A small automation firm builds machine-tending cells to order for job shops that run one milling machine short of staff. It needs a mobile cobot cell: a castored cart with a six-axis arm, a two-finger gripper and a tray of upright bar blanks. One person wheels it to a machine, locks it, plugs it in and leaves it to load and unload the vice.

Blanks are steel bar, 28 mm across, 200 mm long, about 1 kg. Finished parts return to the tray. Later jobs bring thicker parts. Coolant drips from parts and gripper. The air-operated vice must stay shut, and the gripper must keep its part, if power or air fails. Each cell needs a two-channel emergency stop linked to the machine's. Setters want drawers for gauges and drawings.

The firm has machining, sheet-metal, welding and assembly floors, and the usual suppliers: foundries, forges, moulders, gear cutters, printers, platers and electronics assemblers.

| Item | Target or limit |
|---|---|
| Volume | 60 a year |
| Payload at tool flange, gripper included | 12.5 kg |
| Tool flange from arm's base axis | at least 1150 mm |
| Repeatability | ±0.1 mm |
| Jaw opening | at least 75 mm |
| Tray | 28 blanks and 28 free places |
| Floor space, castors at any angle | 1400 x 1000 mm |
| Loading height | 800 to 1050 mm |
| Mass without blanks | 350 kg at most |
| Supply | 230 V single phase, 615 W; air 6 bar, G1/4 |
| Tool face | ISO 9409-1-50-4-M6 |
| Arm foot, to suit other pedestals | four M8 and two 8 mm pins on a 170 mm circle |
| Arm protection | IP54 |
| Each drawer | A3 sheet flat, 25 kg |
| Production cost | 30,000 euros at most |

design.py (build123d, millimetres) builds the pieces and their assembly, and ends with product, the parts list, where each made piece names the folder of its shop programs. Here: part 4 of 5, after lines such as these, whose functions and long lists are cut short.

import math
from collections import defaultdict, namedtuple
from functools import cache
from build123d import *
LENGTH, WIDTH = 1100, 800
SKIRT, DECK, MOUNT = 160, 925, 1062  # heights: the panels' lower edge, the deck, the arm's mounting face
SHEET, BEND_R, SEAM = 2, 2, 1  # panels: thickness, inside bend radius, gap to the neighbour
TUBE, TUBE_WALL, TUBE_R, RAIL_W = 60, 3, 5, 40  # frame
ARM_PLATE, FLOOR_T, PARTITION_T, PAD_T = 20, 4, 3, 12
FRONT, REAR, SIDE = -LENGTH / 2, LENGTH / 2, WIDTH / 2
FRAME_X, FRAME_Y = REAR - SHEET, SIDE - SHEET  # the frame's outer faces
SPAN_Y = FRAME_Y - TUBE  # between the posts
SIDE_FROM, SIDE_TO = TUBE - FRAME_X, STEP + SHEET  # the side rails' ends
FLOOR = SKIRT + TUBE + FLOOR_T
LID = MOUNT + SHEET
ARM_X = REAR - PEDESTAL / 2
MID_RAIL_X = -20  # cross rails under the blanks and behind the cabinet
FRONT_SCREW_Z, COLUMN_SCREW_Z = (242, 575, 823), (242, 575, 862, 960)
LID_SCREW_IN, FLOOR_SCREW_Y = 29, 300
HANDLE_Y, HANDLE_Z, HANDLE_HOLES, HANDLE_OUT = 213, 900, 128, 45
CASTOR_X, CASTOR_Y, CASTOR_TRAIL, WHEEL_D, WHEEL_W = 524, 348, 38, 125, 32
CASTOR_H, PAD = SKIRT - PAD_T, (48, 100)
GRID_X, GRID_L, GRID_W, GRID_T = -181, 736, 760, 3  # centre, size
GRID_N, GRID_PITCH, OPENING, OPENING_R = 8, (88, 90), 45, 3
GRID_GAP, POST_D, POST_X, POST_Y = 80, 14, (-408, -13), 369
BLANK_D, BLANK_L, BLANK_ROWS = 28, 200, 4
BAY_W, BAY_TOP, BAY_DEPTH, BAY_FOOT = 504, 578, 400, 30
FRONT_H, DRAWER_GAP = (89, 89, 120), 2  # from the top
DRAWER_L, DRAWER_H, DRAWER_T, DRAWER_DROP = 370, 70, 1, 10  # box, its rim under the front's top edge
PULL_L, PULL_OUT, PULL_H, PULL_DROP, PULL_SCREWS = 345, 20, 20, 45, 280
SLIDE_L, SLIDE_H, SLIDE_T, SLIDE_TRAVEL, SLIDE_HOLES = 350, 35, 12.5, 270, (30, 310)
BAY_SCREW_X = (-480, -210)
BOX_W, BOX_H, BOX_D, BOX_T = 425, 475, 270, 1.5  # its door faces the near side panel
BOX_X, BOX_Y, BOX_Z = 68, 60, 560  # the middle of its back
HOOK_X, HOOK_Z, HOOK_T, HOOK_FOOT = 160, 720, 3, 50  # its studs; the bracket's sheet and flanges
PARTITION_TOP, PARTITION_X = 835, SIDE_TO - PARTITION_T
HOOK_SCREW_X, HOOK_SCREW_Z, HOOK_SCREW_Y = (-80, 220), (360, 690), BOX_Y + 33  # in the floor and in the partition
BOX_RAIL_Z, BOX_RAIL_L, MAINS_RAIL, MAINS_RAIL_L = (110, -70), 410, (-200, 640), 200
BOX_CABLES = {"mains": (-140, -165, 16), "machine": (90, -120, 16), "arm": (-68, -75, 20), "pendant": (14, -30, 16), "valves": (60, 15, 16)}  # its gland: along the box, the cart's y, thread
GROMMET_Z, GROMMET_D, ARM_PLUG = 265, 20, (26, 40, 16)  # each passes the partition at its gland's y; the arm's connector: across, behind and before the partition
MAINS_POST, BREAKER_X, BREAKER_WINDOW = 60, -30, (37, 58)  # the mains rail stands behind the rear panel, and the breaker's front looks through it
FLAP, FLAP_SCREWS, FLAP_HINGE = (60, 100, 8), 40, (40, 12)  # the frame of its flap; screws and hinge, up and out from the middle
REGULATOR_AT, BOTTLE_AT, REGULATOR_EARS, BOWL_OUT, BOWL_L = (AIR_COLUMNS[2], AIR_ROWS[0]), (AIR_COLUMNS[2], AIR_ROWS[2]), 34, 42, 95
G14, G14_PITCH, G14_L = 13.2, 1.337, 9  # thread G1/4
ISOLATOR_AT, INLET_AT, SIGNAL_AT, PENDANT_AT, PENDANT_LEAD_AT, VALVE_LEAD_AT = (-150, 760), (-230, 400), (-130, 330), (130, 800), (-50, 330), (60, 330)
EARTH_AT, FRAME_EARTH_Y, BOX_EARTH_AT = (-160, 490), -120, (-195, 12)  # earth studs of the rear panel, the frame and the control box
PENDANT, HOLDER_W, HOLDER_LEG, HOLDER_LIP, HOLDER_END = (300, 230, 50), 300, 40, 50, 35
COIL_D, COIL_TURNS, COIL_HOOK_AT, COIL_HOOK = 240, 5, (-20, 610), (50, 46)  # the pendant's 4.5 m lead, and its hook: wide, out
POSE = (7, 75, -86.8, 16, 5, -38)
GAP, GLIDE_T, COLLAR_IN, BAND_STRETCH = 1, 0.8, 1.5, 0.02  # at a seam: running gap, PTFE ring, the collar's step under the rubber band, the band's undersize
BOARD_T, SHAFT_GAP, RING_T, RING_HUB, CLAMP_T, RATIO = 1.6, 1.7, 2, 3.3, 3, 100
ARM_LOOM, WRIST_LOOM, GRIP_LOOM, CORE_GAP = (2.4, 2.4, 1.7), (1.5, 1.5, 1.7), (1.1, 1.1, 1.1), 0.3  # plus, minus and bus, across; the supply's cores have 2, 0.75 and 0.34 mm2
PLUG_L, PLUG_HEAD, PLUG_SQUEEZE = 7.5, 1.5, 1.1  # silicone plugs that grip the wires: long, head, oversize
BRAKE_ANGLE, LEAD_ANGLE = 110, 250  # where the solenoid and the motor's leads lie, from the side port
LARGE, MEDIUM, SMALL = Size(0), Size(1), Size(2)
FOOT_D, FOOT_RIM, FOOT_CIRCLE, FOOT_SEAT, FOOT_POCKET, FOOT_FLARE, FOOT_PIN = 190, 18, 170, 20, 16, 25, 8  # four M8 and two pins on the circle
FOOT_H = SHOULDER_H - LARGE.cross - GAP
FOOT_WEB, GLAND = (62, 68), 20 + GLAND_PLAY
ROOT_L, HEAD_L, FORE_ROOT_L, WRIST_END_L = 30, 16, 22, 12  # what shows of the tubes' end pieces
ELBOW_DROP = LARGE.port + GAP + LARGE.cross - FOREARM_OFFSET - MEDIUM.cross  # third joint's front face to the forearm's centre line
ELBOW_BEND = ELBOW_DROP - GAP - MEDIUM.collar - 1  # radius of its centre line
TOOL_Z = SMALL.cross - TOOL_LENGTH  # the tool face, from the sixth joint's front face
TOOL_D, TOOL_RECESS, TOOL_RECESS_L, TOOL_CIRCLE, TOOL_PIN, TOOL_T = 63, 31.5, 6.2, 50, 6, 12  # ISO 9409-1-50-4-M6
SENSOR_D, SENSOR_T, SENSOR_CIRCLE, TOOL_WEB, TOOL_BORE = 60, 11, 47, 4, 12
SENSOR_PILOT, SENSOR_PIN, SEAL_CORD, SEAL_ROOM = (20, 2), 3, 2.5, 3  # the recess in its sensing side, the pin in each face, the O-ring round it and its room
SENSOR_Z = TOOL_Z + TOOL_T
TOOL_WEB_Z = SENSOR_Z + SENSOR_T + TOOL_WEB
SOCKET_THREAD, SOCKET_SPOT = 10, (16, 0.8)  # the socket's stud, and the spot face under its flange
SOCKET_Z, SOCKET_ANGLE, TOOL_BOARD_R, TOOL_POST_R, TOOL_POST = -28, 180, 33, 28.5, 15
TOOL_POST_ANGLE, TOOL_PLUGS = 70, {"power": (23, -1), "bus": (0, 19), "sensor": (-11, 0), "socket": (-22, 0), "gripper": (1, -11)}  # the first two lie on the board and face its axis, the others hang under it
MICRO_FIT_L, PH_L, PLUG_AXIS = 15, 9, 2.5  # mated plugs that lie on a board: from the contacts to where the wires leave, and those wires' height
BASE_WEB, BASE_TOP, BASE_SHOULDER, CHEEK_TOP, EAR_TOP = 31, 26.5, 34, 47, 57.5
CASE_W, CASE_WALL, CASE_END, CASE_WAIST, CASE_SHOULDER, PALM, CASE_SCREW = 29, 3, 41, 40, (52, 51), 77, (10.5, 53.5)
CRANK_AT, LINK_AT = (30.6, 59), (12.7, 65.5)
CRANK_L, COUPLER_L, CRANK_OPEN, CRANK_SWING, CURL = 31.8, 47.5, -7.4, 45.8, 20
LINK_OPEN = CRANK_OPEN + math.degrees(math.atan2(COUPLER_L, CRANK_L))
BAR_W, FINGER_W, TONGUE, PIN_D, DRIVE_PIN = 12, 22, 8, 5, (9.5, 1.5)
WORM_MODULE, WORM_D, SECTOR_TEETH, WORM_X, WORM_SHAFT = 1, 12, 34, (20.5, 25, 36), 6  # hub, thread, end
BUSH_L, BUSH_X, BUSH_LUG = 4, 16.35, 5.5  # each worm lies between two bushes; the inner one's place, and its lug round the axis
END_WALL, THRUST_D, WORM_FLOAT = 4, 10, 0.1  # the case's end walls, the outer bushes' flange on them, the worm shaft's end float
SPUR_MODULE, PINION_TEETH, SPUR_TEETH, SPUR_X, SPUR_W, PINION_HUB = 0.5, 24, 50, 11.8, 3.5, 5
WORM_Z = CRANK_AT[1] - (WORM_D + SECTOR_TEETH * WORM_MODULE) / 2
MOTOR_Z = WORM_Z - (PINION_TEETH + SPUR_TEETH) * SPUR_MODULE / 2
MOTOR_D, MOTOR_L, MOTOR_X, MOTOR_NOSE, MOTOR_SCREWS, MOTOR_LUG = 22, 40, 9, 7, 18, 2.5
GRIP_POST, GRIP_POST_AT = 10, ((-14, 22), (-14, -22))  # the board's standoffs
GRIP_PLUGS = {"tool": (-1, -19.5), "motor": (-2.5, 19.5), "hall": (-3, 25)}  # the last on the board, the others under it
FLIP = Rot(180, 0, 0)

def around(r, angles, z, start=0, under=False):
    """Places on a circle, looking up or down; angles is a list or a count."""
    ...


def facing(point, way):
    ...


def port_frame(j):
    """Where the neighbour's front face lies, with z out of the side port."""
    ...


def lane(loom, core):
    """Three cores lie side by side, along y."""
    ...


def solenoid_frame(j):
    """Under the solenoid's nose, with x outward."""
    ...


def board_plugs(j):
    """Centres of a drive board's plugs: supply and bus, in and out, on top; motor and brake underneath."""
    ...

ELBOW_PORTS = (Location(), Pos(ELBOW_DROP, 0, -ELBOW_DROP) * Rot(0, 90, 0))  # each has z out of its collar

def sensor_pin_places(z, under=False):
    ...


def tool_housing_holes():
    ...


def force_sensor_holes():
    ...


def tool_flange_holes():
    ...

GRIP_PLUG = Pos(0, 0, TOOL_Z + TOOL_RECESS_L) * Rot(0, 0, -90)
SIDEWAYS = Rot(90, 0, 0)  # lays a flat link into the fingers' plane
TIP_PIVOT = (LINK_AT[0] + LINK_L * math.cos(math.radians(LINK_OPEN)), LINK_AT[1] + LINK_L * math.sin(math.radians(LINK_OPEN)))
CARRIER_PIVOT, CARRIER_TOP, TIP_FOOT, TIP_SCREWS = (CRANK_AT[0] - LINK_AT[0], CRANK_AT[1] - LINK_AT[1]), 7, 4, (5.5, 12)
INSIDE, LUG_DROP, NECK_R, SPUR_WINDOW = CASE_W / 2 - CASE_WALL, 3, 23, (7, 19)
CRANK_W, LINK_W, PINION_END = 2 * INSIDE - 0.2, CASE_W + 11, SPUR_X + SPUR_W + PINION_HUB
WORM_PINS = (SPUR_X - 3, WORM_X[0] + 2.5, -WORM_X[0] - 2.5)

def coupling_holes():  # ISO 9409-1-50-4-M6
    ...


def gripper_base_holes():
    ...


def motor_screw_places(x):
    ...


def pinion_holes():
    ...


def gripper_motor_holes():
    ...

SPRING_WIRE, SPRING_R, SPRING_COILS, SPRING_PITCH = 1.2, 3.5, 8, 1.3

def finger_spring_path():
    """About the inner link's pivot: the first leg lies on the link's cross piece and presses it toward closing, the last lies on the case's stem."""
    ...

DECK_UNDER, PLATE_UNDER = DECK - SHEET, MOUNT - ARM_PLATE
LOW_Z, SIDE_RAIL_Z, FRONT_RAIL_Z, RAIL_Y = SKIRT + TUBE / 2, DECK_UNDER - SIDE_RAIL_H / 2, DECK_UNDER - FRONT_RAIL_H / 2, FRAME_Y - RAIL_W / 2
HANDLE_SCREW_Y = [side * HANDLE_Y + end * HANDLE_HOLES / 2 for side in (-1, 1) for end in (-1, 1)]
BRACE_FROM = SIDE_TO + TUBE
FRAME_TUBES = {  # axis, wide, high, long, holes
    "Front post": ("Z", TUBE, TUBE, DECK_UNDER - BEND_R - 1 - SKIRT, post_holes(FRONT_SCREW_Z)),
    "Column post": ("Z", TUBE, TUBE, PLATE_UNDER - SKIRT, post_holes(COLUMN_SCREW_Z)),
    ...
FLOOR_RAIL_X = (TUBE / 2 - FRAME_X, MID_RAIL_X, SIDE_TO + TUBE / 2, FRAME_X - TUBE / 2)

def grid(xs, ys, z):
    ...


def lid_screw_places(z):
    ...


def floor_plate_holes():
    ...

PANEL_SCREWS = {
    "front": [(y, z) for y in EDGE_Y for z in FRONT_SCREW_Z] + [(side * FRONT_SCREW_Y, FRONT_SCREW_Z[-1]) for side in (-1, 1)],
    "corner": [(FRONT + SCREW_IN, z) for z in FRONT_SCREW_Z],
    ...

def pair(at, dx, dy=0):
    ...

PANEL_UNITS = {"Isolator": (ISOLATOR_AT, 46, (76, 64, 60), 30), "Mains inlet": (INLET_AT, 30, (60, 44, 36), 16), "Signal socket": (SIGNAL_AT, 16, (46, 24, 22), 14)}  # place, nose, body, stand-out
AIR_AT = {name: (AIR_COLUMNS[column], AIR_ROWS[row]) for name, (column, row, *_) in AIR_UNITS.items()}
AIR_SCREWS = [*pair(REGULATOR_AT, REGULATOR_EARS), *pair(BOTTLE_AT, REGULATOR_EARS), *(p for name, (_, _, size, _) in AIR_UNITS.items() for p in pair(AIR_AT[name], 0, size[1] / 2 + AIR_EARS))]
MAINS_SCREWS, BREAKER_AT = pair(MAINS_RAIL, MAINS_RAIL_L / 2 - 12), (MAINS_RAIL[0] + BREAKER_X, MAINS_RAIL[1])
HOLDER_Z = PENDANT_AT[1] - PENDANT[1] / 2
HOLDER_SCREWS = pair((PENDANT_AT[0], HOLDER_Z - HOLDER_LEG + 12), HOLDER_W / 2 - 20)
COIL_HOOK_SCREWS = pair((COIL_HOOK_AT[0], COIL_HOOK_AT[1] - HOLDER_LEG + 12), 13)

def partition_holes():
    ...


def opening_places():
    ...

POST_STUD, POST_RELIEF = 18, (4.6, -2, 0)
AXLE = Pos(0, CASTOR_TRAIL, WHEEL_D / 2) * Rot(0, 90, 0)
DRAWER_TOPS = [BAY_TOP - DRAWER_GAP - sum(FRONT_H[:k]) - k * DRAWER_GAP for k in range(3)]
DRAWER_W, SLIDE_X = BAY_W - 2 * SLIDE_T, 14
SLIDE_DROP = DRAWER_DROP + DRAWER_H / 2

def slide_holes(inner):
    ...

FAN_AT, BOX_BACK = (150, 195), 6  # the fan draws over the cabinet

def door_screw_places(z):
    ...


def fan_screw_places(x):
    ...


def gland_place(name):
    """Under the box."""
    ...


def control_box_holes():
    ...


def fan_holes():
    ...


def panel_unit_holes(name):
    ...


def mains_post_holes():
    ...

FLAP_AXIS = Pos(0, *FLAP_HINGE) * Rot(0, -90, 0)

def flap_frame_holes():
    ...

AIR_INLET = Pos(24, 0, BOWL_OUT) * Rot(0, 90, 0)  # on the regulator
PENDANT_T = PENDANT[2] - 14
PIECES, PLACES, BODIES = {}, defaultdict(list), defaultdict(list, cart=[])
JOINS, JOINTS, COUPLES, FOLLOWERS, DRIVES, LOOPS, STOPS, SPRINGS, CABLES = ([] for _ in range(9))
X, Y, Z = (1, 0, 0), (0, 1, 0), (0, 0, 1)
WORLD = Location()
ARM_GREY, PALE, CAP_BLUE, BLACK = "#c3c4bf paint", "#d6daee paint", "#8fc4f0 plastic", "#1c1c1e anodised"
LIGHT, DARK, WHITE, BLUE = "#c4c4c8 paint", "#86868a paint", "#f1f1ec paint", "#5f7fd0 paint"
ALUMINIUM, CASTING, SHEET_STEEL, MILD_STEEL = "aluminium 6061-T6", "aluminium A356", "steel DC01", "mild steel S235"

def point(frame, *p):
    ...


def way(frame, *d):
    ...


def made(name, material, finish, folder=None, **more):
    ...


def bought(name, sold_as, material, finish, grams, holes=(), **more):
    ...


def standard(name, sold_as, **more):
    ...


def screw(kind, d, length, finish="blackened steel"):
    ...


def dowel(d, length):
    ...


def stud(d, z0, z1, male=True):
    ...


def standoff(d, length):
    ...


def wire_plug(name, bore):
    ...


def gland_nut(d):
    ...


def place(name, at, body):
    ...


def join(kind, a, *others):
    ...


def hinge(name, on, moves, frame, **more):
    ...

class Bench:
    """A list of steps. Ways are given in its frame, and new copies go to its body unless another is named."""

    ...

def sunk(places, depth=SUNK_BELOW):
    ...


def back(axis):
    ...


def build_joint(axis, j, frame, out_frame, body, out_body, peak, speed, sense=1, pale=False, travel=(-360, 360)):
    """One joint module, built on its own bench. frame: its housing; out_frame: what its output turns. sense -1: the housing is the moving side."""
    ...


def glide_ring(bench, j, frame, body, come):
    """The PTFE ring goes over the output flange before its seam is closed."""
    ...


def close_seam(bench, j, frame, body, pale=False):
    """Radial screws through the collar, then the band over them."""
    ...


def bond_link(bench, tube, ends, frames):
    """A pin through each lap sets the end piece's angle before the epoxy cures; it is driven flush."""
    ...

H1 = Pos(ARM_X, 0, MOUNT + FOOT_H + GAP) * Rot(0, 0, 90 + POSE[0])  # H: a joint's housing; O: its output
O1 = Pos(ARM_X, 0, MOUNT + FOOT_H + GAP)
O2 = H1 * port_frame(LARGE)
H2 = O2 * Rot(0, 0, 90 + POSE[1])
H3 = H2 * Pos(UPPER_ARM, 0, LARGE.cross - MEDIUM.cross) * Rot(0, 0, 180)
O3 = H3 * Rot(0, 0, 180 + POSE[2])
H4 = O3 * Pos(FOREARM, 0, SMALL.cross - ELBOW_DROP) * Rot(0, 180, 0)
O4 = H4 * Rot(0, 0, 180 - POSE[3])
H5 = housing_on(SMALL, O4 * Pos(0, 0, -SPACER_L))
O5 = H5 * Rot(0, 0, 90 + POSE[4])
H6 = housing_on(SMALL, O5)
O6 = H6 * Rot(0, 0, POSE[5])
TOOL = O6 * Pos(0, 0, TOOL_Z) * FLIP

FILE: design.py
def build_arm(arm):
    """Built up on the cart, from the foot outward."""
    toward, mount = lambda frame, axis=Z: way(frame, *axis), Pos(ARM_X, 0, MOUNT)
    foot = Bench(mount, name="foot")
    foot.put(made("Foot", ALUMINIUM, ARM_GREY))
    foot.gland(20, Pos(0, 0, FOOT_WEB[0]) * FLIP, FOOT_WEB[1] - FOOT_WEB[0])
    arm.fit(foot, Z, 20)
    arm.screws(screw("Socket", 8, 35, "stainless"), [mount * at for at in around(FOOT_CIRCLE / 2, 4, FOOT_SEAT, 45)])
    glide_ring(arm, LARGE, O1, "cart", Z)
    arm.fit(build_joint("base", LARGE, H1, O1, "shoulder", "cart", 330, 120, -1), Z, 30)
    close_seam(arm, LARGE, O1, "cart")
    glide_ring(arm, LARGE, O2, "shoulder", Z)
    arm.fit(build_joint("shoulder", LARGE, H2, O2, "upper arm", "shoulder", 330, 120, -1), toward(O2), 30)
    close_seam(arm, LARGE, O2, "shoulder")

    root, head = H2 * port_frame(LARGE), H3 * port_frame(MEDIUM)
    upper = Bench(root, "upper arm", "upper arm link")
    ends = [upper.put(made("Upper arm root", ALUMINIUM, ARM_GREY))]
    tube = upper.put(made("Upper arm tube", ALUMINIUM, ARM_GREY), Pos(0, 0, ROOT_L - GAP), Z, 40)
    ends.append(upper.put(made("Upper arm head", ALUMINIUM, ARM_GREY), root.inverse() * head, Z, 40))
    bond_link(upper, tube, ends, {"root": root, "head": head})
    arm.fit(upper, toward(root), 30)
    close_seam(arm, LARGE, root, "upper arm")
    arm.fit(build_joint("elbow", MEDIUM, H3, O3, "upper arm", "forearm", 150, 180, travel=(-160 - POSE[2], 160 - POSE[2])), toward(root), 30)  # further on, the wrist meets the shoulder
    close_seam(arm, MEDIUM, head, "upper arm")

    glide_ring(arm, MEDIUM, O3, "forearm", back(Z))
    arm.put(made("Elbow", CASTING, PALE), O3, toward(O3, back(Z)), 30, "forearm")
    close_seam(arm, MEDIUM, O3, "forearm", True)
    root, wrist = O3 * ELBOW_PORTS[1], H4 * port_frame(SMALL)
    fore = Bench(root, "forearm", "forearm link")
    ends = [fore.put(made("Forearm root", ALUMINIUM, PALE))]
    tube = fore.put(made("Forearm tube", ALUMINIUM, PALE), Pos(0, 0, FORE_ROOT_L - GAP), Z, 40)
    ends.append(fore.put(made("Forearm end", ALUMINIUM, PALE), root.inverse() * wrist, Z, 40))
    bond_link(fore, tube, ends, {"elbow": root, "wrist": wrist})
    arm.fit(fore, toward(root), 30)
    close_seam(arm, MEDIUM, root, "forearm", True)
    arm.fit(build_joint("wrist 1", SMALL, H4, O4, "forearm", "wrist 1", 55, 180, pale=True), toward(O3, X), 30)
    close_seam(arm, SMALL, wrist, "forearm", True)
    glide_ring(arm, SMALL, O4, "wrist 1", back(Z))
    arm.put(made("Wrist spacer", ALUMINIUM, PALE), O4, toward(O4, back(Z)), 30, "wrist 1")
    close_seam(arm, SMALL, O4, "wrist 1", True)
    arm.fit(build_joint("wrist 2", SMALL, H5, O5, "wrist 1", "wrist 2", 55, 180), toward(O4, back(Z)), 30)
    close_seam(arm, SMALL, H5 * port_frame(SMALL), "wrist 1")
    glide_ring(arm, SMALL, O5, "wrist 2", back(Z))
    arm.fit(build_joint("wrist 3", SMALL, H6, O6, "wrist 2", "tool", 55, 180), toward(O5, back(Z)), 30)
    close_seam(arm, SMALL, O5, "wrist 2")

    end, holes = Bench(O6, "tool", "tool end"), tool_housing_holes()
    housing = end.put(made("Tool housing", ALUMINIUM, ARM_GREY))
    join("press", housing, end.put(dowel(SENSOR_PIN, 6), sensor_pin_places(SENSOR_Z + SENSOR_T - 3)[0], back(Z), 15))
    end.put(bought("Force sensor", "six-axis force and torque sensor 500 N, 50 N m, overload 3 times, 5 V, SPI at 3.3 V, 60 x 11", "aluminium", "aluminium", 85, force_sensor_holes()), WORLD, back(Z), 20)
    end.screws(screw("Socket", 5, 10), holes["sensor"].places)
    end.put(standard("Sensor seal", f"ORING {SENSOR_D}x{SEAL_CORD}"), Pos(0, 0, SENSOR_Z + SEAL_ROOM - SEAL_CORD / 2), back(Z), 10)
    face = Bench(O6, "tool", "tool face")
    flange = face.put(made("Tool flange", "aluminium 7075-T6", "aluminium"))
    join("press", flange, face.put(dowel(SENSOR_PIN, 6), sensor_pin_places(SENSOR_Z - 3)[0], Z, 8))
    join("press", flange, face.put(wire_plug("Tool wire plug", TOOL_BORE), GRIP_PLUG, back(Z), 20))  # it shuts the arm off from the gripper
    end.fit(face, back(Z), 15)
    end.screws(screw("Socket", 5, 12), sunk(tool_flange_holes()[3].places, 6))
    socket = holes["socket"].places[0]
    end.put(bought("Tool socket", "panel socket M8, 8 pins, 24 V 1.5 A, front mounting M10 x 0.75 with its O-ring", "brass", "nickel", 7, threads=[stud(SOCKET_THREAD, 0, -9), stud(8, 3, -4, False) | {"pitch": 1}]), socket, way(socket, *Z), 12)
    end.screws(standoff(3, TOOL_POST), holes["posts"].places)
    end.put(made("Tool board", "FR4", "green"), Pos(0, 0, TOOL_WEB_Z + TOOL_POST), Z, 25)
    end.screws(screw("Button", 3, 6, "stainless"), sunk(holes["posts"].places, -TOOL_POST - BOARD_T))
    glide_ring(arm, SMALL, O6, "tool", back(Z))
    arm.fit(end, toward(O6, back(Z)), 30)
    close_seam(arm, SMALL, O6, "tool")

    hand, adapter = Bench(TOOL, "tool"), Bench(TOOL, "tool", "coupling")
    coupling = adapter.put(made("Gripper coupling", ALUMINIUM, BLACK))
    join("press", coupling, adapter.put(dowel(TOOL_PIN, 10), Pos(TOOL_CIRCLE / 2, 0, -5), back(Z), 18))
    hand.fit(adapter, Z, 15)
    hand.screws(screw("Countersunk", 6, 16), coupling_holes()[1].places, travel=25)
    hand.fit(build_gripper(), Z, 15)
    hand.screws(screw("Countersunk", 3, 10), sunk(gripper_base_holes()["rim"].places))
    arm.steps += hand.steps


def build_gripper():
    grip, along = Bench(TOOL, "tool", "gripper"), Rot(0, 90, 0)
    toward_cover, worm_axis, motor_axis = back(Y), Pos(0, 0, WORM_Z) * along, Pos(0, 0, MOTOR_Z) * along
    pinion_at = motor_axis * Rot(0, 0, 180 / PINION_TEETH)
    case = grip.put(made("Gripper case", "aluminium 7075-T6", BLACK), SIDEWAYS)
    sides = [("right", 1, WORLD), ("left", -1, Rot(0, 0, 180))]
    bush = bought("Worm bush", f"plain bush, sintered bronze, {WORM_SHAFT} x {WORM_SHAFT + 2} x {BUSH_L}", "bronze", "bronze", 0.7)
    for _, hand, side in sides:  # the outer bush is drawn into its wall from inside, by a screw through its bore
        inner = grip.put(bush, side * worm_axis * Pos(0, 0, BUSH_X), (hand, 0, 0), CASE_END - BUSH_X + 2)
        outer = grip.put(made("Thrust bush", "phosphor bronze", "bronze"), side * worm_axis * Pos(0, 0, CASE_END - END_WALL), path=[[-hand * (END_WALL + 3), 0, 0], [0, -CASE_W, 0]])
        join("press", case, inner, outer)
    gear = grip.put(made("Spur gear", "alloy steel 42CrMo4", "bright steel"), worm_axis, toward_cover, 35, "worm shaft")
    fingers, worms = [], []
    for name, hand, side in sides:  # a throated wheel can't slide past its worm, so the two go in together
        crank_at = side * Pos(CRANK_AT[0], 0, CRANK_AT[1]) * SIDEWAYS * Rot(0, 0, CRANK_OPEN)
        coupler_at = crank_at * Pos(CRANK_L, 0, 0) * Rot(0, 0, 90)
        link_at = side * Pos(LINK_AT[0], 0, LINK_AT[1]) * SIDEWAYS
        tip_at = side * Pos(TIP_PIVOT[0], 0, TIP_PIVOT[1]) * SIDEWAYS
        crank_body = f"{name} crank"
        lever = Bench(TOOL * crank_at, crank_body, crank_body)
        crank = lever.put(made("Crank", "aluminium 7075-T6", BLACK))
        sector = lever.put(made(f"{name.title()} sector", "phosphor bronze", "bronze"), WORLD, back(X), 30)
        join("press", lever.put(dowel(3, FINGER_W), Pos(*DRIVE_PIN, -FINGER_W / 2), Z, 24), crank, sector)
        worms.append(lever.put(made(f"{name.title()} worm", "case-hardening steel 16MnCr5", "bright steel"), crank_at.inverse() * side * worm_axis, way(Rot(0, 0, -CRANK_OPEN), *back(Y)), 10, "worm shaft"))
        grip.fit(lever, toward_cover, 35)
        join("press", case, grip.put(dowel(PIN_D, CASE_W + 1), Pos(hand * CRANK_AT[0], (CASE_W + 1) / 2, CRANK_AT[1]) * SIDEWAYS, toward_cover, 32))
        fingers.append((name, hand, side, crank, sector, crank_at, coupler_at, link_at, tip_at))
        hinge("finger" if hand > 0 else crank_body, "tool", crank_body, TOOL * crank_at, **({"range": [0, CRANK_SWING]} if hand > 0 else {}))
    shaft = grip.put(made("Worm shaft", "alloy steel 42CrMo4", "bright steel"), worm_axis, X, 2 * CASE_END + 2, "worm shaft")
    pins = grip.put_all(bought("Hardened pin 2x10", "hardened dowel pin ISO 8734 2 x 10", "hardened steel", "bright steel", 0.25), [Pos(x, 5, WORM_Z) * SIDEWAYS for x in WORM_PINS], toward_cover, 20, "worm shaft")
    for pin, hub in zip(pins, (gear, *worms)):
        join("press", pin, hub, shaft)
    unit = f"flat brushless motor with Hall sensors and two-stage planetary gear, {MOTOR_D} x {MOTOR_L}, 24 V, 44 to 1, 340 rpm, 0.45 N m at 1 A, 1.15 N m peak at 2.5 A"
    motor = [place(bought("Gripper motor", unit, "steel", "bright steel", 80, gripper_motor_holes()), TOOL * motor_axis, "tool"), place(bought("Gripper motor shaft", unit, "steel", "bright steel", 2), TOOL * pinion_at, "grip motor")]
    grip.step(motor, toward_cover, 30)
    grip.screws(screw("Socket", 2, 6), [SIDEWAYS * at for at in motor_screw_places(MOTOR_X + MOTOR_LUG)], travel=7)
    pinion = grip.put(made("Pinion", "alloy steel 42CrMo4", "bright steel"), pinion_at, X, 12, "grip motor")
    grip.screws(standard("Set screw M3x4", "ISO4026 M3x4"), sunk([pinion_at * at for at in pinion_holes()[0].places], -0.5), "grip motor")
    hinge("worm shaft", "tool", "worm shaft", TOOL * worm_axis)
    hinge("grip motor", "tool", "grip motor", TOOL * motor_axis)

    grip.put(made("Gripper cover", "aluminium 7075-T6", BLACK), SIDEWAYS * Pos(0, 0, INSIDE), toward_cover, 10)
    for name, hand, side, crank, sector, crank_at, coupler_at, link_at, tip_at in fingers:
        crank_body, coupler_body, link_body, tip_body = (f"{name} {part}" for part in ("crank", "coupler", "link", "tip"))
        spring = grip.put(bought("Finger spring", f"torsion spring, wire {SPRING_WIRE}, {SPRING_COILS} coils of {2 * SPRING_R:g}, wound up 94 degrees: 195 N mm open, 100 closed", "spring steel", "bright steel", 1.8, flexible=True), link_at, Z, 30)
        link = grip.put(made("Inner link", "aluminium 7075-T6", BLACK), link_at * Rot(0, 0, LINK_OPEN), way(link_at * Rot(0, 0, LINK_OPEN), *X), 30, link_body)
        join("press", link, grip.put(dowel(PIN_D, LINK_W), link_at * Pos(0, 0, -LINK_W / 2), way(link_at, *Z), LINK_W + 2, link_body))
        coupler = grip.put(made("Coupler", "aluminium 7075-T6", BLACK), coupler_at, way(coupler_at, *X), 20, coupler_body)
        join("press", crank, grip.put(dowel(PIN_D, FINGER_W), coupler_at * Pos(0, 0, -FINGER_W / 2), way(coupler_at, *Z), 24, crank_body))
        grip.put(made("Tip carrier", "aluminium 7075-T6", BLACK), tip_at, Z, 20, tip_body)
        for (x, y), fork, on in (((0, 0), link, link_body), (CARRIER_PIVOT, coupler, coupler_body)):
            join("press", fork, grip.put(dowel(PIN_D, FINGER_W), tip_at * Pos(x, y, -FINGER_W / 2), way(tip_at, *Z), 24, on))
        grip.put(made("Fingertip", "aluminium 7075-T6", "#dcdcd8 anodised"), tip_at, Z, 10, tip_body)
        grip.screws(screw("Socket", 3, 10, "stainless"), [tip_at * Pos(x, CARRIER_TOP + TIP_FOOT, 0) * Rot(-90, 0, 0) for x in TIP_SCREWS], tip_body)
        hinge(coupler_body, crank_body, coupler_body, TOOL * coupler_at, range=[-CURL, 0])
        hinge(link_body, "tool", link_body, TOOL * link_at)
        hinge(tip_body, link_body, tip_body, TOOL * tip_at)
        LOOPS.append({"between": [coupler_body, tip_body], "at": point(TOOL * tip_at, *CARRIER_PIVOT, 0), "axis": way(TOOL * tip_at, *Z)})
        FOLLOWERS.append({"joint": coupler_body, "between": [coupler, crank], "toward": 1})
        moving, fixed = (Wire(finger_spring_path()) @ end for end in (0, 1))
        SPRINGS.append({"copy": spring, "from": ["tool", point(TOOL * link_at, *fixed)], "to": [link_body, point(TOOL * link_at, *moving)]})
    holes = gripper_base_holes()
    grip.put(made("Gripper base", ALUMINIUM, BLACK), WORLD, back(Z), 55)
    grip.screws(screw("Button", 3, 12, "stainless"), holes["ears"].places[2:])
    grip.screws(screw("Button", 3, 10, "stainless"), holes["ears"].places[:2])
    grip.screws(standoff(3, GRIP_POST), holes["posts"].places)
    grip.put(made("Gripper board", "FR4", "green"), Pos(0, 0, BASE_WEB - GRIP_POST - BOARD_T), back(Z), 20)
    grip.screws(screw("Button", 3, 6, "stainless"), sunk(holes["posts"].places, -GRIP_POST - BOARD_T))
    COUPLES.extend([{"follows": "worm shaft", "drive": "finger", "ratio": -SECTOR_TEETH, "between": [worms[0], fingers[0][4]]},
                    {"follows": "left crank", "drive": "worm shaft", "ratio": -1 / SECTOR_TEETH, "between": [fingers[1][4], worms[1]]},
                    {"follows": "grip motor", "drive": "worm shaft", "ratio": -SPUR_TEETH / PINION_TEETH, "between": [pinion, gear]}])
    # For both fingers, with worms of 35 % efficiency: the rated torque sets 92 to 122 N at each tip, and the worms lock it in, so they count as its brake. The gripper board allows the peak only for opening. 85 mm take 1.6 s
    DRIVES.append({"joint": "finger", "by": motor, "rated": 10.5, "peak": 27, "speed": 29, "brake": True})
    return grip


# ---- The cart
def upright(x=None, y=None, out=1):
    """Stands a flat panel on the plane x or y; its own z points along out on x, and always to -y on y."""
    if x is not None:
        return Location(Plane((x, 0, 0), (0, out, 0), (out, 0, 0)))
    return Location(Plane((0, y, 0), (1, 0, 0), (0, -1, 0)))


def build_frame():
    """MIG fillet welds, made in a fixture."""
    frame, across = Bench(name="frame"), Rot(0, 0, 90)
    tube = lambda name: made(name, MILD_STEEL, "#9c9ca0 paint")
    floor_rails = [frame.put(tube("Floor rail"), Pos(MID_RAIL_X, -SPAN_Y, LOW_Z) * across)]
    posts, tops = {}, {}
    for side, name in ((-1, "Near"), (1, "Far")):
        y = side * (FRAME_Y - TUBE / 2)
        low = frame.put(tube(f"{name} low rail"), Pos(SIDE_FROM, y, LOW_Z), (0, side, 0), 20)
        front = frame.put(tube("Front post"), Pos(FLOOR_RAIL_X[0], y, SKIRT) * Rot(0, 0, -45 - 45 * side), back(X), 20)
        tops[side] = frame.put(tube(f"{name} top rail"), Pos(SIDE_FROM, side * RAIL_Y, SIDE_RAIL_Z), X, 20)
        middle = frame.put(tube("Column post"), Pos(FLOOR_RAIL_X[2], y, SKIRT) * Rot(0, 0, -45 - 45 * side), X, 20)
        braces = frame.put_all(tube("Column brace"), [Pos(BRACE_FROM, y, z) * Rot(90 + 90 * side, 0, 0) for z in (LOW_Z, COLUMN_SCREW_Z[-1])], X, 20)
        rear = frame.put(tube("Column post"), Pos(FLOOR_RAIL_X[3], y, SKIRT) * Rot(0, 0, 135 + 45 * side), X, 20)
        join("weld", low, floor_rails[0], front, middle)
        join("weld", tops[side], front, middle)
        for brace in braces:
            join("weld", brace, middle, rear)
        posts[side] = (front, middle, rear)
    rungs = [("Floor rail", 0, FLOOR_RAIL_X[0], LOW_Z, back(Z)), ("Floor rail", 1, FLOOR_RAIL_X[2], LOW_Z, back(Z)), ("Floor rail", 2, FLOOR_RAIL_X[3], LOW_Z, back(Z)),
             ("Front rail", 0, RAIL_W / 2 - FRAME_X, FRONT_RAIL_Z, back(X)), *[("Column rail", k, FLOOR_RAIL_X[k + 1], PLATE_UNDER - TUBE / 2, Z) for k in (1, 2)]]
    rails = []
    for name, k, x, z, come in rungs:
        rails.append(frame.put(tube(name), Pos(x, -SPAN_Y, z) * across, come, 70))
        join("weld", rails[-1], posts[-1][k], posts[1][k])
    join("weld", frame.put(tube("Deck rail"), Pos(MID_RAIL_X, RAIL_W - FRAME_Y, DECK_UNDER - RAIL_W / 2) * across, Z, 50), *tops.values())
    slab = frame.put(made("Arm plate", MILD_STEEL, "#9c9ca0 paint"), Pos(ARM_X, 0, PLATE_UNDER), Z, 20)
    join("weld", slab, *rails[-2:])
    for side in (-1, 1):
        for end, k in ((-1, 0), (1, 2)):
            join("weld", frame.put(made("Castor pad", MILD_STEEL, "#55555a paint"), Pos(end * CASTOR_X, side * CASTOR_Y, CASTOR_H), back(Z), 20), posts[side][k], rails[k])
    return frame, slab


def fit_rivet_nuts(cart):
    for name, (*_, holes) in FRAME_TUBES.items():
        for k, tube in enumerate(PLACES[name] if holes else (), 1):
            cart.rivet_nuts(f"{name}-{k}", [tube * at for wall in holes for at in wall.places])


def fit_castors(cart):
    """The stems go in with thread locker."""
    unit = "swivel castor with total lock, 125 x 32 grey polyurethane, stem M12, 160 kg"
    for k, at in enumerate(grid((-CASTOR_X, CASTOR_X), (-CASTOR_Y, CASTOR_Y), 0), 1):
        swivel, wheel = f"castor {k}", f"wheel {k}"
        parts = [place(bought("Castor stem", unit, "steel", "#4a4a4c paint", 180, threads=[stud(12, CASTOR_H, CASTOR_H + 14)]), at, "cart"), place(bought("Castor fork", unit, "steel", "#4a4a4c paint", 560), at, swivel),
                 place(bought("Castor hub", unit, "PP", "#58585a plastic", 190), at * AXLE, wheel), place(bought("Castor tyre", unit, "polyurethane rubber", "#b4b6b2 rubber", 150), at * AXLE, wheel)]
        cart.step(parts, back(Z), 16)
        hinge(swivel, "cart", swivel, at * Pos(0, 0, CASTOR_H - 13), holds_by=parts[:2])
        hinge(wheel, swivel, wheel, at * AXLE, holds_by=parts[1:3])


def build_cabinet():
    cabinet, case = Bench(name="cabinet"), Bench(name="cabinet case")
    shell = case.put(made("Cabinet shell", SHEET_STEEL, WHITE), Pos(FRONT + SHEET, 0, BAY_TOP))
    join("weld", shell, case.put(made("Surround", SHEET_STEEL, WHITE), upright(FRONT + SHEET, out=-1), back(X), 10), case.put(made("Cabinet back", SHEET_STEEL, WHITE), upright(FRONT + SHEET + BAY_DEPTH), X, 10))
    cabinet.fit(case)
    unit = f"ball bearing slide {SLIDE_H} x {SLIDE_L}, travel {SLIDE_TRAVEL}, hold-in detent 36 N, 35 kg a pair"
    for k, (top, height) in enumerate(zip(DRAWER_TOPS, FRONT_H), 1):
        name, z = f"drawer {k}", top - SLIDE_DROP
        drawer, face = Bench(body=name, name=name), FRONT + 2 * SHEET
        drawer.put(made("Drawer box", SHEET_STEEL, BLUE), Pos(face, 0, top - DRAWER_DROP - DRAWER_H + DRAWER_T))
        drawer.put(made("Low drawer front" if height == FRONT_H[0] else "High drawer front", SHEET_STEEL, BLUE), Pos(0, 0, top) * upright(face, out=-1), back(X), 10)
        drawer.put(made("Drawer pull", "aluminium 6063-T6", "#dedede anodised"), Pos(face - SHEET, 0, top - PULL_DROP) * Rot(0, 0, 90), back(X), 10)
        drawer.screws(screw("Button", 4, 8), [facing((face + DRAWER_T, side * PULL_SCREWS / 2, top - PULL_DROP), X) for side in (-1, 1)])
        outer_screws = []
        for side in (-1, 1):
            at = Pos(FRONT + SHEET + SLIDE_X, side * BAY_W / 2, z) * Rot(90 * side, 0, 0)
            slide = [place(bought("Slide channel", unit, "steel", "zinc steel", 260, slide_holes(False)), at, "cart"), place(bought("Slide runner", unit, "steel", "zinc steel", 190, slide_holes(True)), at, name)]
            drawer.step(slide, (0, side, 0), 10)
            drawer.screws(screw("Button", 4, 5), sunk([at * hole for hole in slide_holes(True)[0].places], -DRAWER_T))
            outer_screws += sunk([at * hole for hole in slide_holes(False)[0].places], -SHEET)
        cabinet.fit(drawer, back(X), DRAWER_L + 10)
        cabinet.screws(screw("Button", 4, 6), outer_screws)
        JOINTS.append({"name": name, "type": "slide", "on": "cart", "moves": name, "at": [FRONT + SLIDE_L / 2, 0, z], "axis": back(X), "range": [0, SLIDE_TRAVEL], "holds_by": slide})
        STOPS.extend({"joint": name, "at": at, "between": slide} for at in (0, SLIDE_TRAVEL))
    return cabinet


BOX = Pos(BOX_X, 0, BOX_Z) * upright(y=BOX_Y)
PARTITION, REAR_PANEL = upright(PARTITION_X), upright(FRAME_X)
EARTHS = {  # z out of the metal, x along the lug
    "rear panel": REAR_PANEL * Pos(*EARTH_AT, 0) * Rot(0, 180, 0) * Rot(0, 0, 90),
    "frame": Pos(ARM_X, FRAME_EARTH_Y, PLATE_UNDER) * FLIP * Rot(0, 0, -90),
    "box": BOX * Pos(*BOX_EARTH_AT, BOX_BACK),
}
RAIL_RATINGS = {  # as sold, grams, rail, place along it
    "Drive supply": ("DIN rail power supply 100-240 V to 48 V 20 A, 30 A peak", 2400, 0, -130), "Logic supply": ("DIN rail power supply 100-240 V to 24 V 5 A", 600, 0, -45),
    "Braking chopper": ("DIN rail braking chopper 52 V with resistor 100 W", 500, 0, 10), "Computer": ("DIN rail industrial computer 24 V 25 W with RS-485 and Ethernet", 900, 0, 115),
    "Safety controller": ("DIN rail safety controller 24 V, two channels, instant and delayed outputs, PL d", 300, 1, -20), "Contactor": ("DIN rail contactor, 3 poles, coil 24 V, 48 V DC 40 A, guided contacts", 380, 1, -165),
    "Signal terminals": ("DIN rail I/O module 24 V, 16 in, 16 out, 2 + 2 analogue", 350, 1, 100), "Arm terminals": ("electronic circuit breaker 48 V 20 A, with terminals for RS-485 and a 2 A fuse for the brakes", 90, 1, -68),
    "Pendant terminals": ("DIN rail breakout for 24 V, two stop channels and RJ45", 50, 1, 14),
    "Breaker": ("DIN rail residual current breaker with overload trip, C10, 30 mA, 2 poles, 230 V", 220, 2, BREAKER_X), "Mains terminals": ("DIN rail terminal block L, N, PE, finger-safe, 230 V 24 A", 70, 2, 30),
}
SECOND_CONTACTOR = 50
RAILS = [*(BOX * Pos(0, z, BOX_BACK) for z in BOX_RAIL_Z), REAR_PANEL * Pos(*MAINS_RAIL, -MAINS_POST - 1)]


def fit_rail(bench, k, length, fixing=None):
    at = bench.frame.inverse() * RAILS[k]
    rail = bench.put(bought(f"DIN rail {length}", f"DIN rail 35 x 7.5 x {length}", "steel", "zinc steel", round(0.33 * length)), at, *((way(at, *Z), 20) if fixing else ()))
    if fixing:
        bench.screws(fixing, [at * Pos(*p, 1) for p in pair((0, 0), length / 2 - 12)])
    for name, (sold_as, grams, on, x) in RAIL_RATINGS.items():
        for shift in (0, SECOND_CONTACTOR) if name == "Contactor" else (0,):
            if on == k:
                join("snap", rail, bench.put(bought(name, sold_as, "PC", "#e0b820 plastic" if "Safety" in name else "#a8acb0 plastic", grams), at * Pos(x + shift, 0, 0), way(at, *Z), 30))


def build_control_box():
    box, unit = Bench(BOX, name="control box"), f"steel enclosure {BOX_W} x {BOX_H} x {BOX_D} with hanging studs"
    case = box.put(bought("Control box", unit, "steel", "#55585c paint", 5200, control_box_holes()))
    for name, (*_, d) in BOX_CABLES.items():
        box.gland(d, gland_place(name), BOX_T)
    box.screws(screw("Button", 6, 8), [box.earth(BOX.inverse() * EARTHS["box"])])
    for k in (0, 1):
        fit_rail(box, k, BOX_RAIL_L, screw("Button", 5, 6))
    box.put(bought("Filter fan", "filter fan 120 x 25, 24 V 3 W", "PBT", "black plastic", 160, fan_holes()), Pos(BOX_T - BOX_W / 2, *FAN_AT) * Rot(0, -90, 0), Z, 140)
    box.put(bought("Fan guard", "finger guard 120 with clip-in filter mat", "PP", "black plastic", 40), Pos(-BOX_W / 2, *FAN_AT) * Rot(0, -90, 0), back(X), 10)
    box.screws(screw("Button", 4, 12), fan_screw_places(-BOX_W / 2 - 3))
    box.put(bought("Control box door", f"louvred steel door {BOX_W} x {BOX_H} for enclosure", "steel", "#55585c paint", 1600), Pos(0, 0, BOX_D - 2), Z, 10)
    box.screws(screw("Button", 5, 10), door_screw_places(BOX_D))
    return box, case


def build_partition():
    wall = Bench(PARTITION, name="partition")
    wall.rivet_nuts(wall.put(made("Partition", SHEET_STEEL, "zinc steel")), partition_holes()[0].places)
    grommet = bought("Grommet", f"rubber grommet {GROMMET_D} x {GROMMET_D - 8}, wall {PARTITION_T}", "rubber EPDM", "black rubber", 2)
    wall.put_all(grommet, [Pos(y, GROMMET_Z, 0) for name, (_, y, _) in BOX_CABLES.items() if name != "arm"], Z, 10)
    at, thread = Pos(BOX_CABLES["arm"][1], GROMMET_Z, 0), ARM_PLUG[2]
    wall.put(bought("Arm connector", "M23 panel socket with its plug, 28 A, power and signal contacts, stud M20 x 1.5", "brass", "nickel", 110, threads=[stud(20, 0, -thread)]), at * Pos(0, 0, PARTITION_T), Z, thread + 2)
    wall.put(gland_nut(20), at, back(Z), thread)
    return wall


def fit_mains_rail(rear):
    """The breaker is reset and tested from outside, under a clear flap."""
    unit, at = "window for a breaker of 2 modules, with a clear hinged flap that clicks shut, IP54", REAR_PANEL * Pos(*BREAKER_AT, SHEET)
    window = [place(bought("Flap frame", unit, "PC", "#a8acb0 plastic", 30, flap_frame_holes()), at, "cart"), place(bought("Flap", unit, "PC", "clear", 15), at, "flap")]
    rear.step(window, Z, 10)
    rear.screws(screw("Button", 4, 8), [Pos(*p, 0) * FLIP for p in pair(BREAKER_AT, 0, FLAP_SCREWS)])
    hinge("flap", "cart", "flap", at * FLAP_AXIS, range=[0, 180], holds_by=window)
    STOPS.extend({"joint": "flap", "at": angle, "between": window} for angle in (0, 180))
    rail, ends = Bench(RAILS[2], name="mains rail"), pair((0, 0), MAINS_RAIL_L / 2 - 12)
    fit_rail(rail, 2, MAINS_RAIL_L)
    rail.put_all(bought("Mains post", f"hexagon standoff M6 x {MAINS_POST}, female-female", "steel", "zinc steel", 34, mains_post_holes()), [Pos(*p, 1) for p in ends], Z, 10)
    rail.screws(screw("Button", 6, 12), [Pos(*p, 0) * FLIP for p in ends])
    rear.fit(rail, back(Z), 20)
    rear.screws(screw("Button", 6, 12), [Pos(*p, SHEET) for p in MAINS_SCREWS])


AIR_RATINGS = {  # as sold, grams
    "Air branch": ("branch block G1/4 with a non-return valve in its side port", 130),
    "Vice valve": ("5/2 impulse valve G1/8 with two coils 24 V 2 W, hand override and silencer, stays where it is without power", 280),
    "Vice lock": ("double pilot-operated check valve G1/8 with a pressure switch 24 V on its clamping port", 220),
    "Dump valve": ("3/2 safety exhaust valve G1/4 with silencer, 24 V 2 W, vents without power", 300),
    "Valve block": ("sub-base with a 5/2 solenoid valve 24 V 2 W, silencer and terminals for all coils, G1/4", 300),
    "Air outlets": ("self-closing multiple coupling for four 6 mm tubes", 120),
}


def fit_air_units(rear):
    """All are outside, where they are set and read, and where water and exhaust air keep away from the mains."""
    port = {"male": False, "d": G14, "pitch": G14_PITCH, "from": point(AIR_INLET, 0, 0, 0), "to": point(AIR_INLET, 0, 0, -G14_L - 3)}
    rear.put(bought("Filter regulator", "filter regulator G1/4 with gauge and automatic drain, 6 bar", "aluminium", "aluminium", 350, threads=[port]), Pos(*REGULATOR_AT, SHEET), Z, 10)
    rear.put(bought("Drain bottle", "vented condensate bottle 0.15 l on a bracket", "HDPE", "white plastic", 70), Pos(*BOTTLE_AT, SHEET), Z, 10)
    for name, (sold_as, grams) in AIR_RATINGS.items():
        rear.put(bought(name, sold_as, "aluminium", "aluminium", grams), Pos(*AIR_AT[name], SHEET), Z, 10)
    rear.screws(screw("Button", 6, 12), [Pos(*p, SHEET + 2) for p in AIR_SCREWS])
    thread = {"male": True, "d": G14, "pitch": G14_PITCH, "from": [0, 0, 0], "to": [0, 0, -G14_L]}
    rear.put(bought("Air inlet", "coupling plug 7.2, G1/4 male, with its sealing ring", "brass", "brass", 18, threads=[thread]), Pos(*REGULATOR_AT, SHEET) * AIR_INLET, X, G14_L + 2)


def build_rear_panel():
    rear = Bench(REAR_PANEL, name="rear panel")
    rear.put(made("Rear panel", SHEET_STEEL, LIGHT))
    sold_as = {"Isolator": ("rotary isolator switch 230 V 16 A, 2 poles", "#c0281e plastic"), "Mains inlet": ("mains inlet 230 V 16 A, L, N, PE", "black plastic"), "Signal socket": ("flange socket M12, 12 pins, 24 V", "nickel")}
    for name, (at, _, size, out) in PANEL_UNITS.items():
        rear.put(bought(name, sold_as[name][0], "PA6", sold_as[name][1], 2 * size[0], panel_unit_holes(name)), Pos(*at, 0), back(Z), out + 10)
        rear.screws(screw("Button", 4, 8), [Pos(*p, SHEET) for p in pair(at, size[0] / 2 - 6)])
    for at in (PENDANT_LEAD_AT, VALVE_LEAD_AT):
        rear.gland(16, Pos(*at, SHEET), SHEET)
    fit_mains_rail(rear)
    fit_air_units(rear)
    holder = rear.put(made("Pendant holder", SHEET_STEEL, LIGHT), REAR_PANEL.inverse() * Pos(REAR, PENDANT_AT[0], HOLDER_Z) * Rot(0, 0, -90), Z, 10)
    rear.put(made("Coil hook", SHEET_STEEL, LIGHT), REAR_PANEL.inverse() * Pos(REAR, *COIL_HOOK_AT) * Rot(0, 0, -90), Z, 10)
    rear.screws(screw("Button", 6, 12), [Pos(*p, 2 * SHEET) for p in HOLDER_SCREWS + COIL_HOOK_SCREWS])
    rear.screws(screw("Button", 6, 12), [Pos(*EARTH_AT, SHEET)])
    on_lug = rear.earth(REAR_PANEL.inverse() * EARTHS["rear panel"])
    rear.put_all(standard("Lock nut", "ISO7040 M6"), [Pos(*p, 0) * FLIP for p in HOLDER_SCREWS + COIL_HOOK_SCREWS + AIR_SCREWS] + [on_lug], back(Z), 10)
    return rear, holder

def build_cell():
    cart, panel_screw = Bench(), screw("Button", 6, 16)
    frame, slab = build_frame()
    cart.fit(frame)
    fit_rivet_nuts(cart)
    cart.screws(screw("Button", 6, 10, "stainless"), [cart.earth(EARTHS["frame"])])
    fit_castors(cart)
    floor = Pos(0, 0, FLOOR - FLOOR_T)
    cart.rivet_nuts(cart.put(made("Floor plate", MILD_STEEL, "zinc steel"), floor, back(X), LENGTH), [floor * at for at in floor_plate_holes()[0].places])
    cart.screws(panel_screw, grid(FLOOR_RAIL_X, (-FLOOR_SCREW_Y, FLOOR_SCREW_Y), FLOOR))
    cart.fit(build_partition(), path=[[-100, 0, 0], [0, -WIDTH, 0]])
    cart.screws(panel_screw, [PARTITION * Pos(*p, 0) * FLIP for p in PANEL_SCREWS["partition"]])
    bracket = cart.put(made("Hanging bracket", SHEET_STEEL, "#55585c paint"), upright(y=BOX_Y + HOOK_T), path=[[-20, 0, 10], [0, 500, 0]])
    cart.screws(panel_screw, grid(HOOK_SCREW_X, [HOOK_SCREW_Y], FLOOR + HOOK_T) + [facing((PARTITION_X - HOOK_T, HOOK_SCREW_Y, z), back(X)) for z in HOOK_SCREW_Z])
    box, case = build_control_box()
    cart.fit(box, path=[[0, 0, 35], [0, -700, 0]])
    join("rests", case, bracket)
    cart.fit(build_cabinet(), path=[[0, 0, 5], [-BAY_DEPTH - 20, 0, 0]])
    cart.screws(panel_screw, grid(BAY_SCREW_X, [side * (BAY_W / 2 + 20) for side in (-1, 1)], FLOOR + SHEET))

    def panel(name, key, at, finish, outward):
        cart.put(made(name, SHEET_STEEL, finish), at, way(at, 0, 0, outward), 30)
        cart.screws(panel_screw, [at * Pos(*p, SHEET * (outward > 0)) * Rot(90 - 90 * outward, 0, 0) for p in PANEL_SCREWS[key]])

    panel("Front panel", "front", upright(-FRAME_X, out=-1), LIGHT, 1)
    for y, outward in ((-FRAME_Y, 1), (SIDE, -1)):
        for name in ("Corner", "Side", "Column"):
            panel(name + " panel", name.lower(), upright(y=y), DARK, outward)
    deck = cart.put(made("Deck", SHEET_STEEL, WHITE), Pos(0, 0, DECK_UNDER), path=[[-15, 0, 0], [0, 0, 60]])
    handle = bought("Handle", f"bridge handle, polyamide, holes {HANDLE_HOLES}", "PA6-GF30", "black plastic", 70)
    cart.put_all(handle, [Pos(FRONT, side * HANDLE_Y, HANDLE_Z) * upright(0, out=-1) for side in (-1, 1)], back(X), 10)
    cart.screws(screw("Socket", 6, 25), [facing((FRONT - 10, y, HANDLE_Z), back(X)) for y in HANDLE_SCREW_Y], travel=60)
    panel("Pedestal wall", "wall", upright(SIDE_TO, out=-1), LIGHT, 1)
    cart.put(made("Lid", SHEET_STEEL, "#deded8 paint"), Pos(ARM_X, 0, MOUNT), Z, 60)
    cart.screws(screw("Button", 6, 10, "stainless"), [Pos(ARM_X, 0, 0) * at for at in lid_screw_places(LID)])
    tray = made("Grid plate", "aluminium 5052-H32", "#e4e4de anodised")
    cart.put(tray, Pos(0, 0, DECK), Z, 10)
    cart.put_all(made("Grid post", "free-cutting steel 11SMnPb30", "#5c5c5e paint", threads=[stud(6, POST_RELIEF[1], -POST_STUD)]), grid(POST_X, (-POST_Y, POST_Y), DECK + GRID_T), Z, POST_STUD + 3)
    cart.put(tray, Pos(0, 0, DECK + GRID_T + GRID_GAP), Z, 10)
    cart.screws(screw("Button", 6, 12), grid(POST_X, (-POST_Y, POST_Y), DECK + 2 * GRID_T + GRID_GAP))

    mount = Pos(ARM_X, 0, MOUNT)
    for pin in cart.put_all(dowel(FOOT_PIN, 20), [mount * at for at in around(FOOT_CIRCLE / 2, 2, -12, 90)], Z, 15):
        join("press", pin, slab)
    build_arm(cart)
    rear, holder = build_rear_panel()
    cart.fit(rear, X, 80)
    cart.screws(panel_screw, [REAR_PANEL * Pos(*p, SHEET) for p in PANEL_SCREWS["rear"]])
    unit, at = "teach pendant 24 V, 12 inch touch screen, with two-channel emergency stop", REAR_PANEL * Pos(*PENDANT_AT, SHEET + 2.5)
    pendant = place(bought("Pendant", unit, "PC-ABS", "#7f8fa4 plastic", 1550), at, "cart")
    cart.step([pendant, place(bought("Stop button", unit, "PA6", "#d02418 plastic", 40), at * Pos(-20, PENDANT[1] / 2 - 27, PENDANT_T), "cart")], Z, 70)
    join("rests", pendant, holder)
    seat = 0.3 - (OPENING - BLANK_D) / math.sqrt(2)  # each lies in the front corner of its opening
    for blank in cart.put_all(bought("Blank", f"sawn steel bar {BLANK_D} x {BLANK_L}", "steel", "#d4d4d0 paint", 965, prop=True), [Pos(x + seat, y, DECK) for x, y in opening_places()[-BLANK_ROWS * GRID_N:]], Z, 100):
        join("rests", blank, deck)
    wire_arm()
    wire_cart()
    return cart.steps


# ---- Wiring
def cable(d, colour, *stretches):
    """Each stretch is (body, frame, [(point, direction), ...])."""
    CABLES.append({"d": d, "finish": f"{colour} rubber", "through": [[body, point(frame, *p), way(frame, *v)] for body, frame, points in stretches for p, v in points]})


def reverse(points):
    return [(p, back(v)) for p, v in points[::-1]]


def wire_joint(j, frame, body):
    plugs, top = board_plugs(j), j.stack_z + j.stack + j.turns
    d = {LARGE: 2.2, MEDIUM: 1.8, SMALL: 1.4}[j]  # 1.5, 1 and 0.5 mm2
    for k, colour in ((-1, "yellow"), (0, "green"), (1, "blue")):
        at = frame * Rot(0, 0, LEAD_ANGLE)
        x, y = j.coil_r + 0.6 * d * math.cos(k * math.tau / 3), 0.6 * d * math.sin(k * math.tau / 3)  # bunched in the bush
        cable(d, colour, (body, at, [((x, y, top), Z), ((x, y, j.back_z + 0.5), Z), ((j.lead_r + 1, k * j.leads[0], j.board_z), Z)]))
    length, wide, high, _ = j.solenoid
    end = (solenoid_frame(j).inverse() * Pos(*plugs["brake"], j.board_z)).position
    for k, colour in ((-1, "red"), (1, "black")):
        start = (0.65 * length + k, high / 2 - 1.2, high / 2)
        cable(1, colour, (body, frame * solenoid_frame(j), [(start, Y), ((end.X + k, end.Y - 5, high / 2), Y), ((end.X + k, end.Y, end.Z), Z)]))


CORES = ((-1, "red", "power"), (0, "black", "power"), (1, "white", "bus"))


def leave_plug(j, plug, core):
    """Where a core leaves its plug, and the way it points."""
    k, _, kind = CORES[core]
    x, y = board_plugs(j)[f"{kind} {plug}"]
    y += (k + 0.5) * j.plug_pitch[plug == "out"] * (kind == "power")
    return ((j.flat_x - 1, y, j.parts_z + PLUG_AXIS), X) if kind == "power" and j is not LARGE else ((x, y, j.parts_z), Z)


def by_port(j, plug, core, loom):
    """From a plug over the board's flat, down beside the motor and out through the side port."""
    ((x, y, z), out), row, r = leave_plug(j, plug, core), lane(loom, core), 3.6 * loom[core]
    down = max(j.sleeve / 2 + 3, min(x + (2 if out == Z else 1) * r, j.radius - j.wall - 3))
    aside = row + math.copysign(4, y)
    over = [((x, y, z + 3), Z), (((x + down) / 2, y, z + 3 + (down - x) / 2), X), ((down, y, z + 3), back(Z))] if out == Z else [((down, y, z + x - down), back(Z))]
    return [((x, y, z), out), *over, ((down, aside, j.cross + 9 + r), back(Z)), ((down + r, aside, j.cross + 9), (1, 0, -0.35)), ((j.port + GAP - 7, row, j.cross), X)]


def by_tube(j, plug, core):
    """From a plug, in a slack loop, to the tie on the wire guide's tongue, and through its nose into the wire tube."""
    ((x, y, z), out), row, r = leave_plug(j, plug, core), lane(j.loom, core), 3.2 * j.loom[core]
    lie, tip = j.guide_z + max(j.loom) / 2 + 0.15, j.tie_x + 3
    if out == X:
        rise = [((x + r, y, z + r), Z), ((x, y, z + 2 * r), back(X))]
    elif CORES[core][2] == "power":
        rise = [((x, y, j.tail_z), Z), ((x - r, y, j.tail_z + r), back(X))]
    else:
        side, bend = math.copysign(1, y), max(r, (x - tip) / 2)
        high, toward = j.tail_z + r + 4 * (side < 0), Vector(tip + bend - x, (row + side * bend - y) / 2).normalized()  # from the far side it crosses over the other two
        rise = [((x, y, high - r), Z), ((x + r * toward.X, y + r * toward.Y, high), tuple(toward)), ((tip + bend, row + side * bend, (high + lie) / 2), (0, -side, (lie - high) / 20))]
    return [((x, y, z), out), *rise, ((tip, row, lie), back(X)), ((r, row, lie), back(X)), ((0, row, lie - r), back(Z)), ((0, row, j.tail_z - 10), back(Z))]


def through_plug(j, core):
    """In the output's frame, outward. Between here and the tie, the joint's turns spread over the whole tube."""
    return [((0, lane(j.loom, core), j.plug_z + z), back(Z)) for z in (PLUG_L + 1, -PLUG_HEAD - 0.5)]


def wire_arm():
    """Thin-walled ETFE; the white cable has three cores. The contacts are crimped on first, and go into their housings once the wires are threaded."""
    for core, (k, colour, kind) in enumerate(CORES):
        heavy, light, row = ARM_LOOM[core], WRIST_LOOM[core], lane(WRIST_LOOM, core)
        into_large, into_small = reverse(by_tube(LARGE, "in", core)), reverse(by_port(SMALL, "in", core, WRIST_LOOM))
        trunk = CORES[1 - core][1] if kind == "power" else colour  # an XT30 has its minus on the side where a Micro-Fit has its plus
        cable(heavy, trunk, ("cart", O1, [((0, lane(ARM_LOOM, core), FOOT_WEB[1] + 4 - FOOT_H - GAP), Z), *reverse(through_plug(LARGE, core))]), ("shoulder", H1, into_large))
        cable(heavy, trunk, ("shoulder", H1, by_port(LARGE, "out", core, ARM_LOOM)), ("shoulder", O2, reverse(through_plug(LARGE, core))), ("upper arm", H2, into_large))
        cable(heavy, trunk, ("upper arm", H2, by_port(LARGE, "out", core, ARM_LOOM)), ("upper arm", H3, reverse(by_port(MEDIUM, "in", core, ARM_LOOM))))
        cable(light, colour, ("upper arm", H3, by_tube(MEDIUM, "out", core)), ("forearm", O3, [*through_plug(MEDIUM, core), ((ELBOW_BEND, row, -ELBOW_DROP), X)]), ("forearm", H4, into_small))
        for frame, body, out, next_frame, next_body in ((H4, "forearm", O4, H5, "wrist 1"), (H5, "wrist 1", O5, H6, "wrist 2")):
            cable(light, colour, (body, frame, by_tube(SMALL, "out", core)), (next_body, out, through_plug(SMALL, core)), (next_body, next_frame, into_small))
        (x, y), z = TOOL_PLUGS[kind], TOOL_WEB_Z + TOOL_POST + BOARD_T + PLUG_AXIS
        end = ((x - MICRO_FIT_L, y + 3 * (k + 0.5), z), X) if kind == "power" else ((x, y - PH_L, z), Y)
        cable(light, colour, ("wrist 2", H6, by_tube(SMALL, "out", core)), ("tool", O6, [*through_plug(SMALL, core), ((0, row, z + 8), back(Z)), end]))
    low = TOOL_WEB_Z + TOOL_POST
    cable(1.2, "black", ("tool", O6, [((*TOOL_PLUGS["sensor"], low), back(Z)), ((-7.5, 0, TOOL_WEB_Z + 4), (0.45, 0, -1)), ((-4.5, 0, TOOL_WEB_Z - 2), back(Z)), ((-5.6, 0, TOOL_WEB_Z - 10), (-0.3, 0, -1))]))  # force sensor
    cable(1.6, "black", ("tool", O6, [((*TOOL_PLUGS["socket"], low), back(Z)), ((*TOOL_PLUGS["socket"], SOCKET_Z + 6), back(Z)), ((-28, 0, SOCKET_Z), back(X)), ((9 + SOCKET_SPOT[1] - SMALL.radius, 0, SOCKET_Z), back(X))]))  # tool socket
    grip_board, tail = BASE_WEB - GRIP_POST - BOARD_T, MOTOR_X - MOTOR_L
    for core, (k, colour, _) in enumerate(CORES):  # gripper
        beside = lambda x, y, z, pitch=lane(GRIP_LOOM, 2): (x + pitch * k, y, z)
        cable(GRIP_LOOM[core], colour, ("tool", O6, [(beside(*TOOL_PLUGS["gripper"], low, 2.5), back(Z)), *[(beside(0, 0, z), back(Z)) for z in (TOOL_WEB_Z, TOOL_Z + TOOL_RECESS_L - 0.5)]]),
              ("tool", TOOL, [(beside(0, -2, 1), Z), (beside(0, -8, 7.2), back(Y)), (beside(0, -15.5, 7.2), back(Y)), (beside(*GRIP_PLUGS["tool"], grip_board, 2.5), Z)]))
    for k, colour in enumerate(("yellow", "green", "blue")):  # its motor's three phases
        (x, y), z = GRIP_PLUGS["motor"], 11.2 - 1.3 * k
        x += 2.5 * (k - 1)
        cable(1.1, colour, ("tool", TOOL, [((x, y, grip_board), back(Z)), ((x, y, z + 4), back(Z)), ((x - 4, y - 1, z), (-1, -0.3, 0)), ((tail + 14, 14.5, z + 1), (-1, -0.3, 0.1)), ((tail + 8, math.sqrt(MOTOR_D**2 / 4 - (MOTOR_Z - z - 2.5)**2), z + 2.5), (-0.5, -1, 0.3))]))
    (x, y), top = GRIP_PLUGS["hall"], grip_board + BOARD_T
    cable(1.1, "grey", ("tool", TOOL, [((x, y, top), Z), ((x, y, top + 4.5), Z), ((x - 1, y - 4, top + 8.5), (-0.4, -1, 0)), ((tail + 14, 16, top + 5), (-1, -0.3, -0.3)), ((tail + 7, 9.5, MOTOR_Z + 5.5), (-0.4, -1, -0.4))]))  # and its Hall sensors
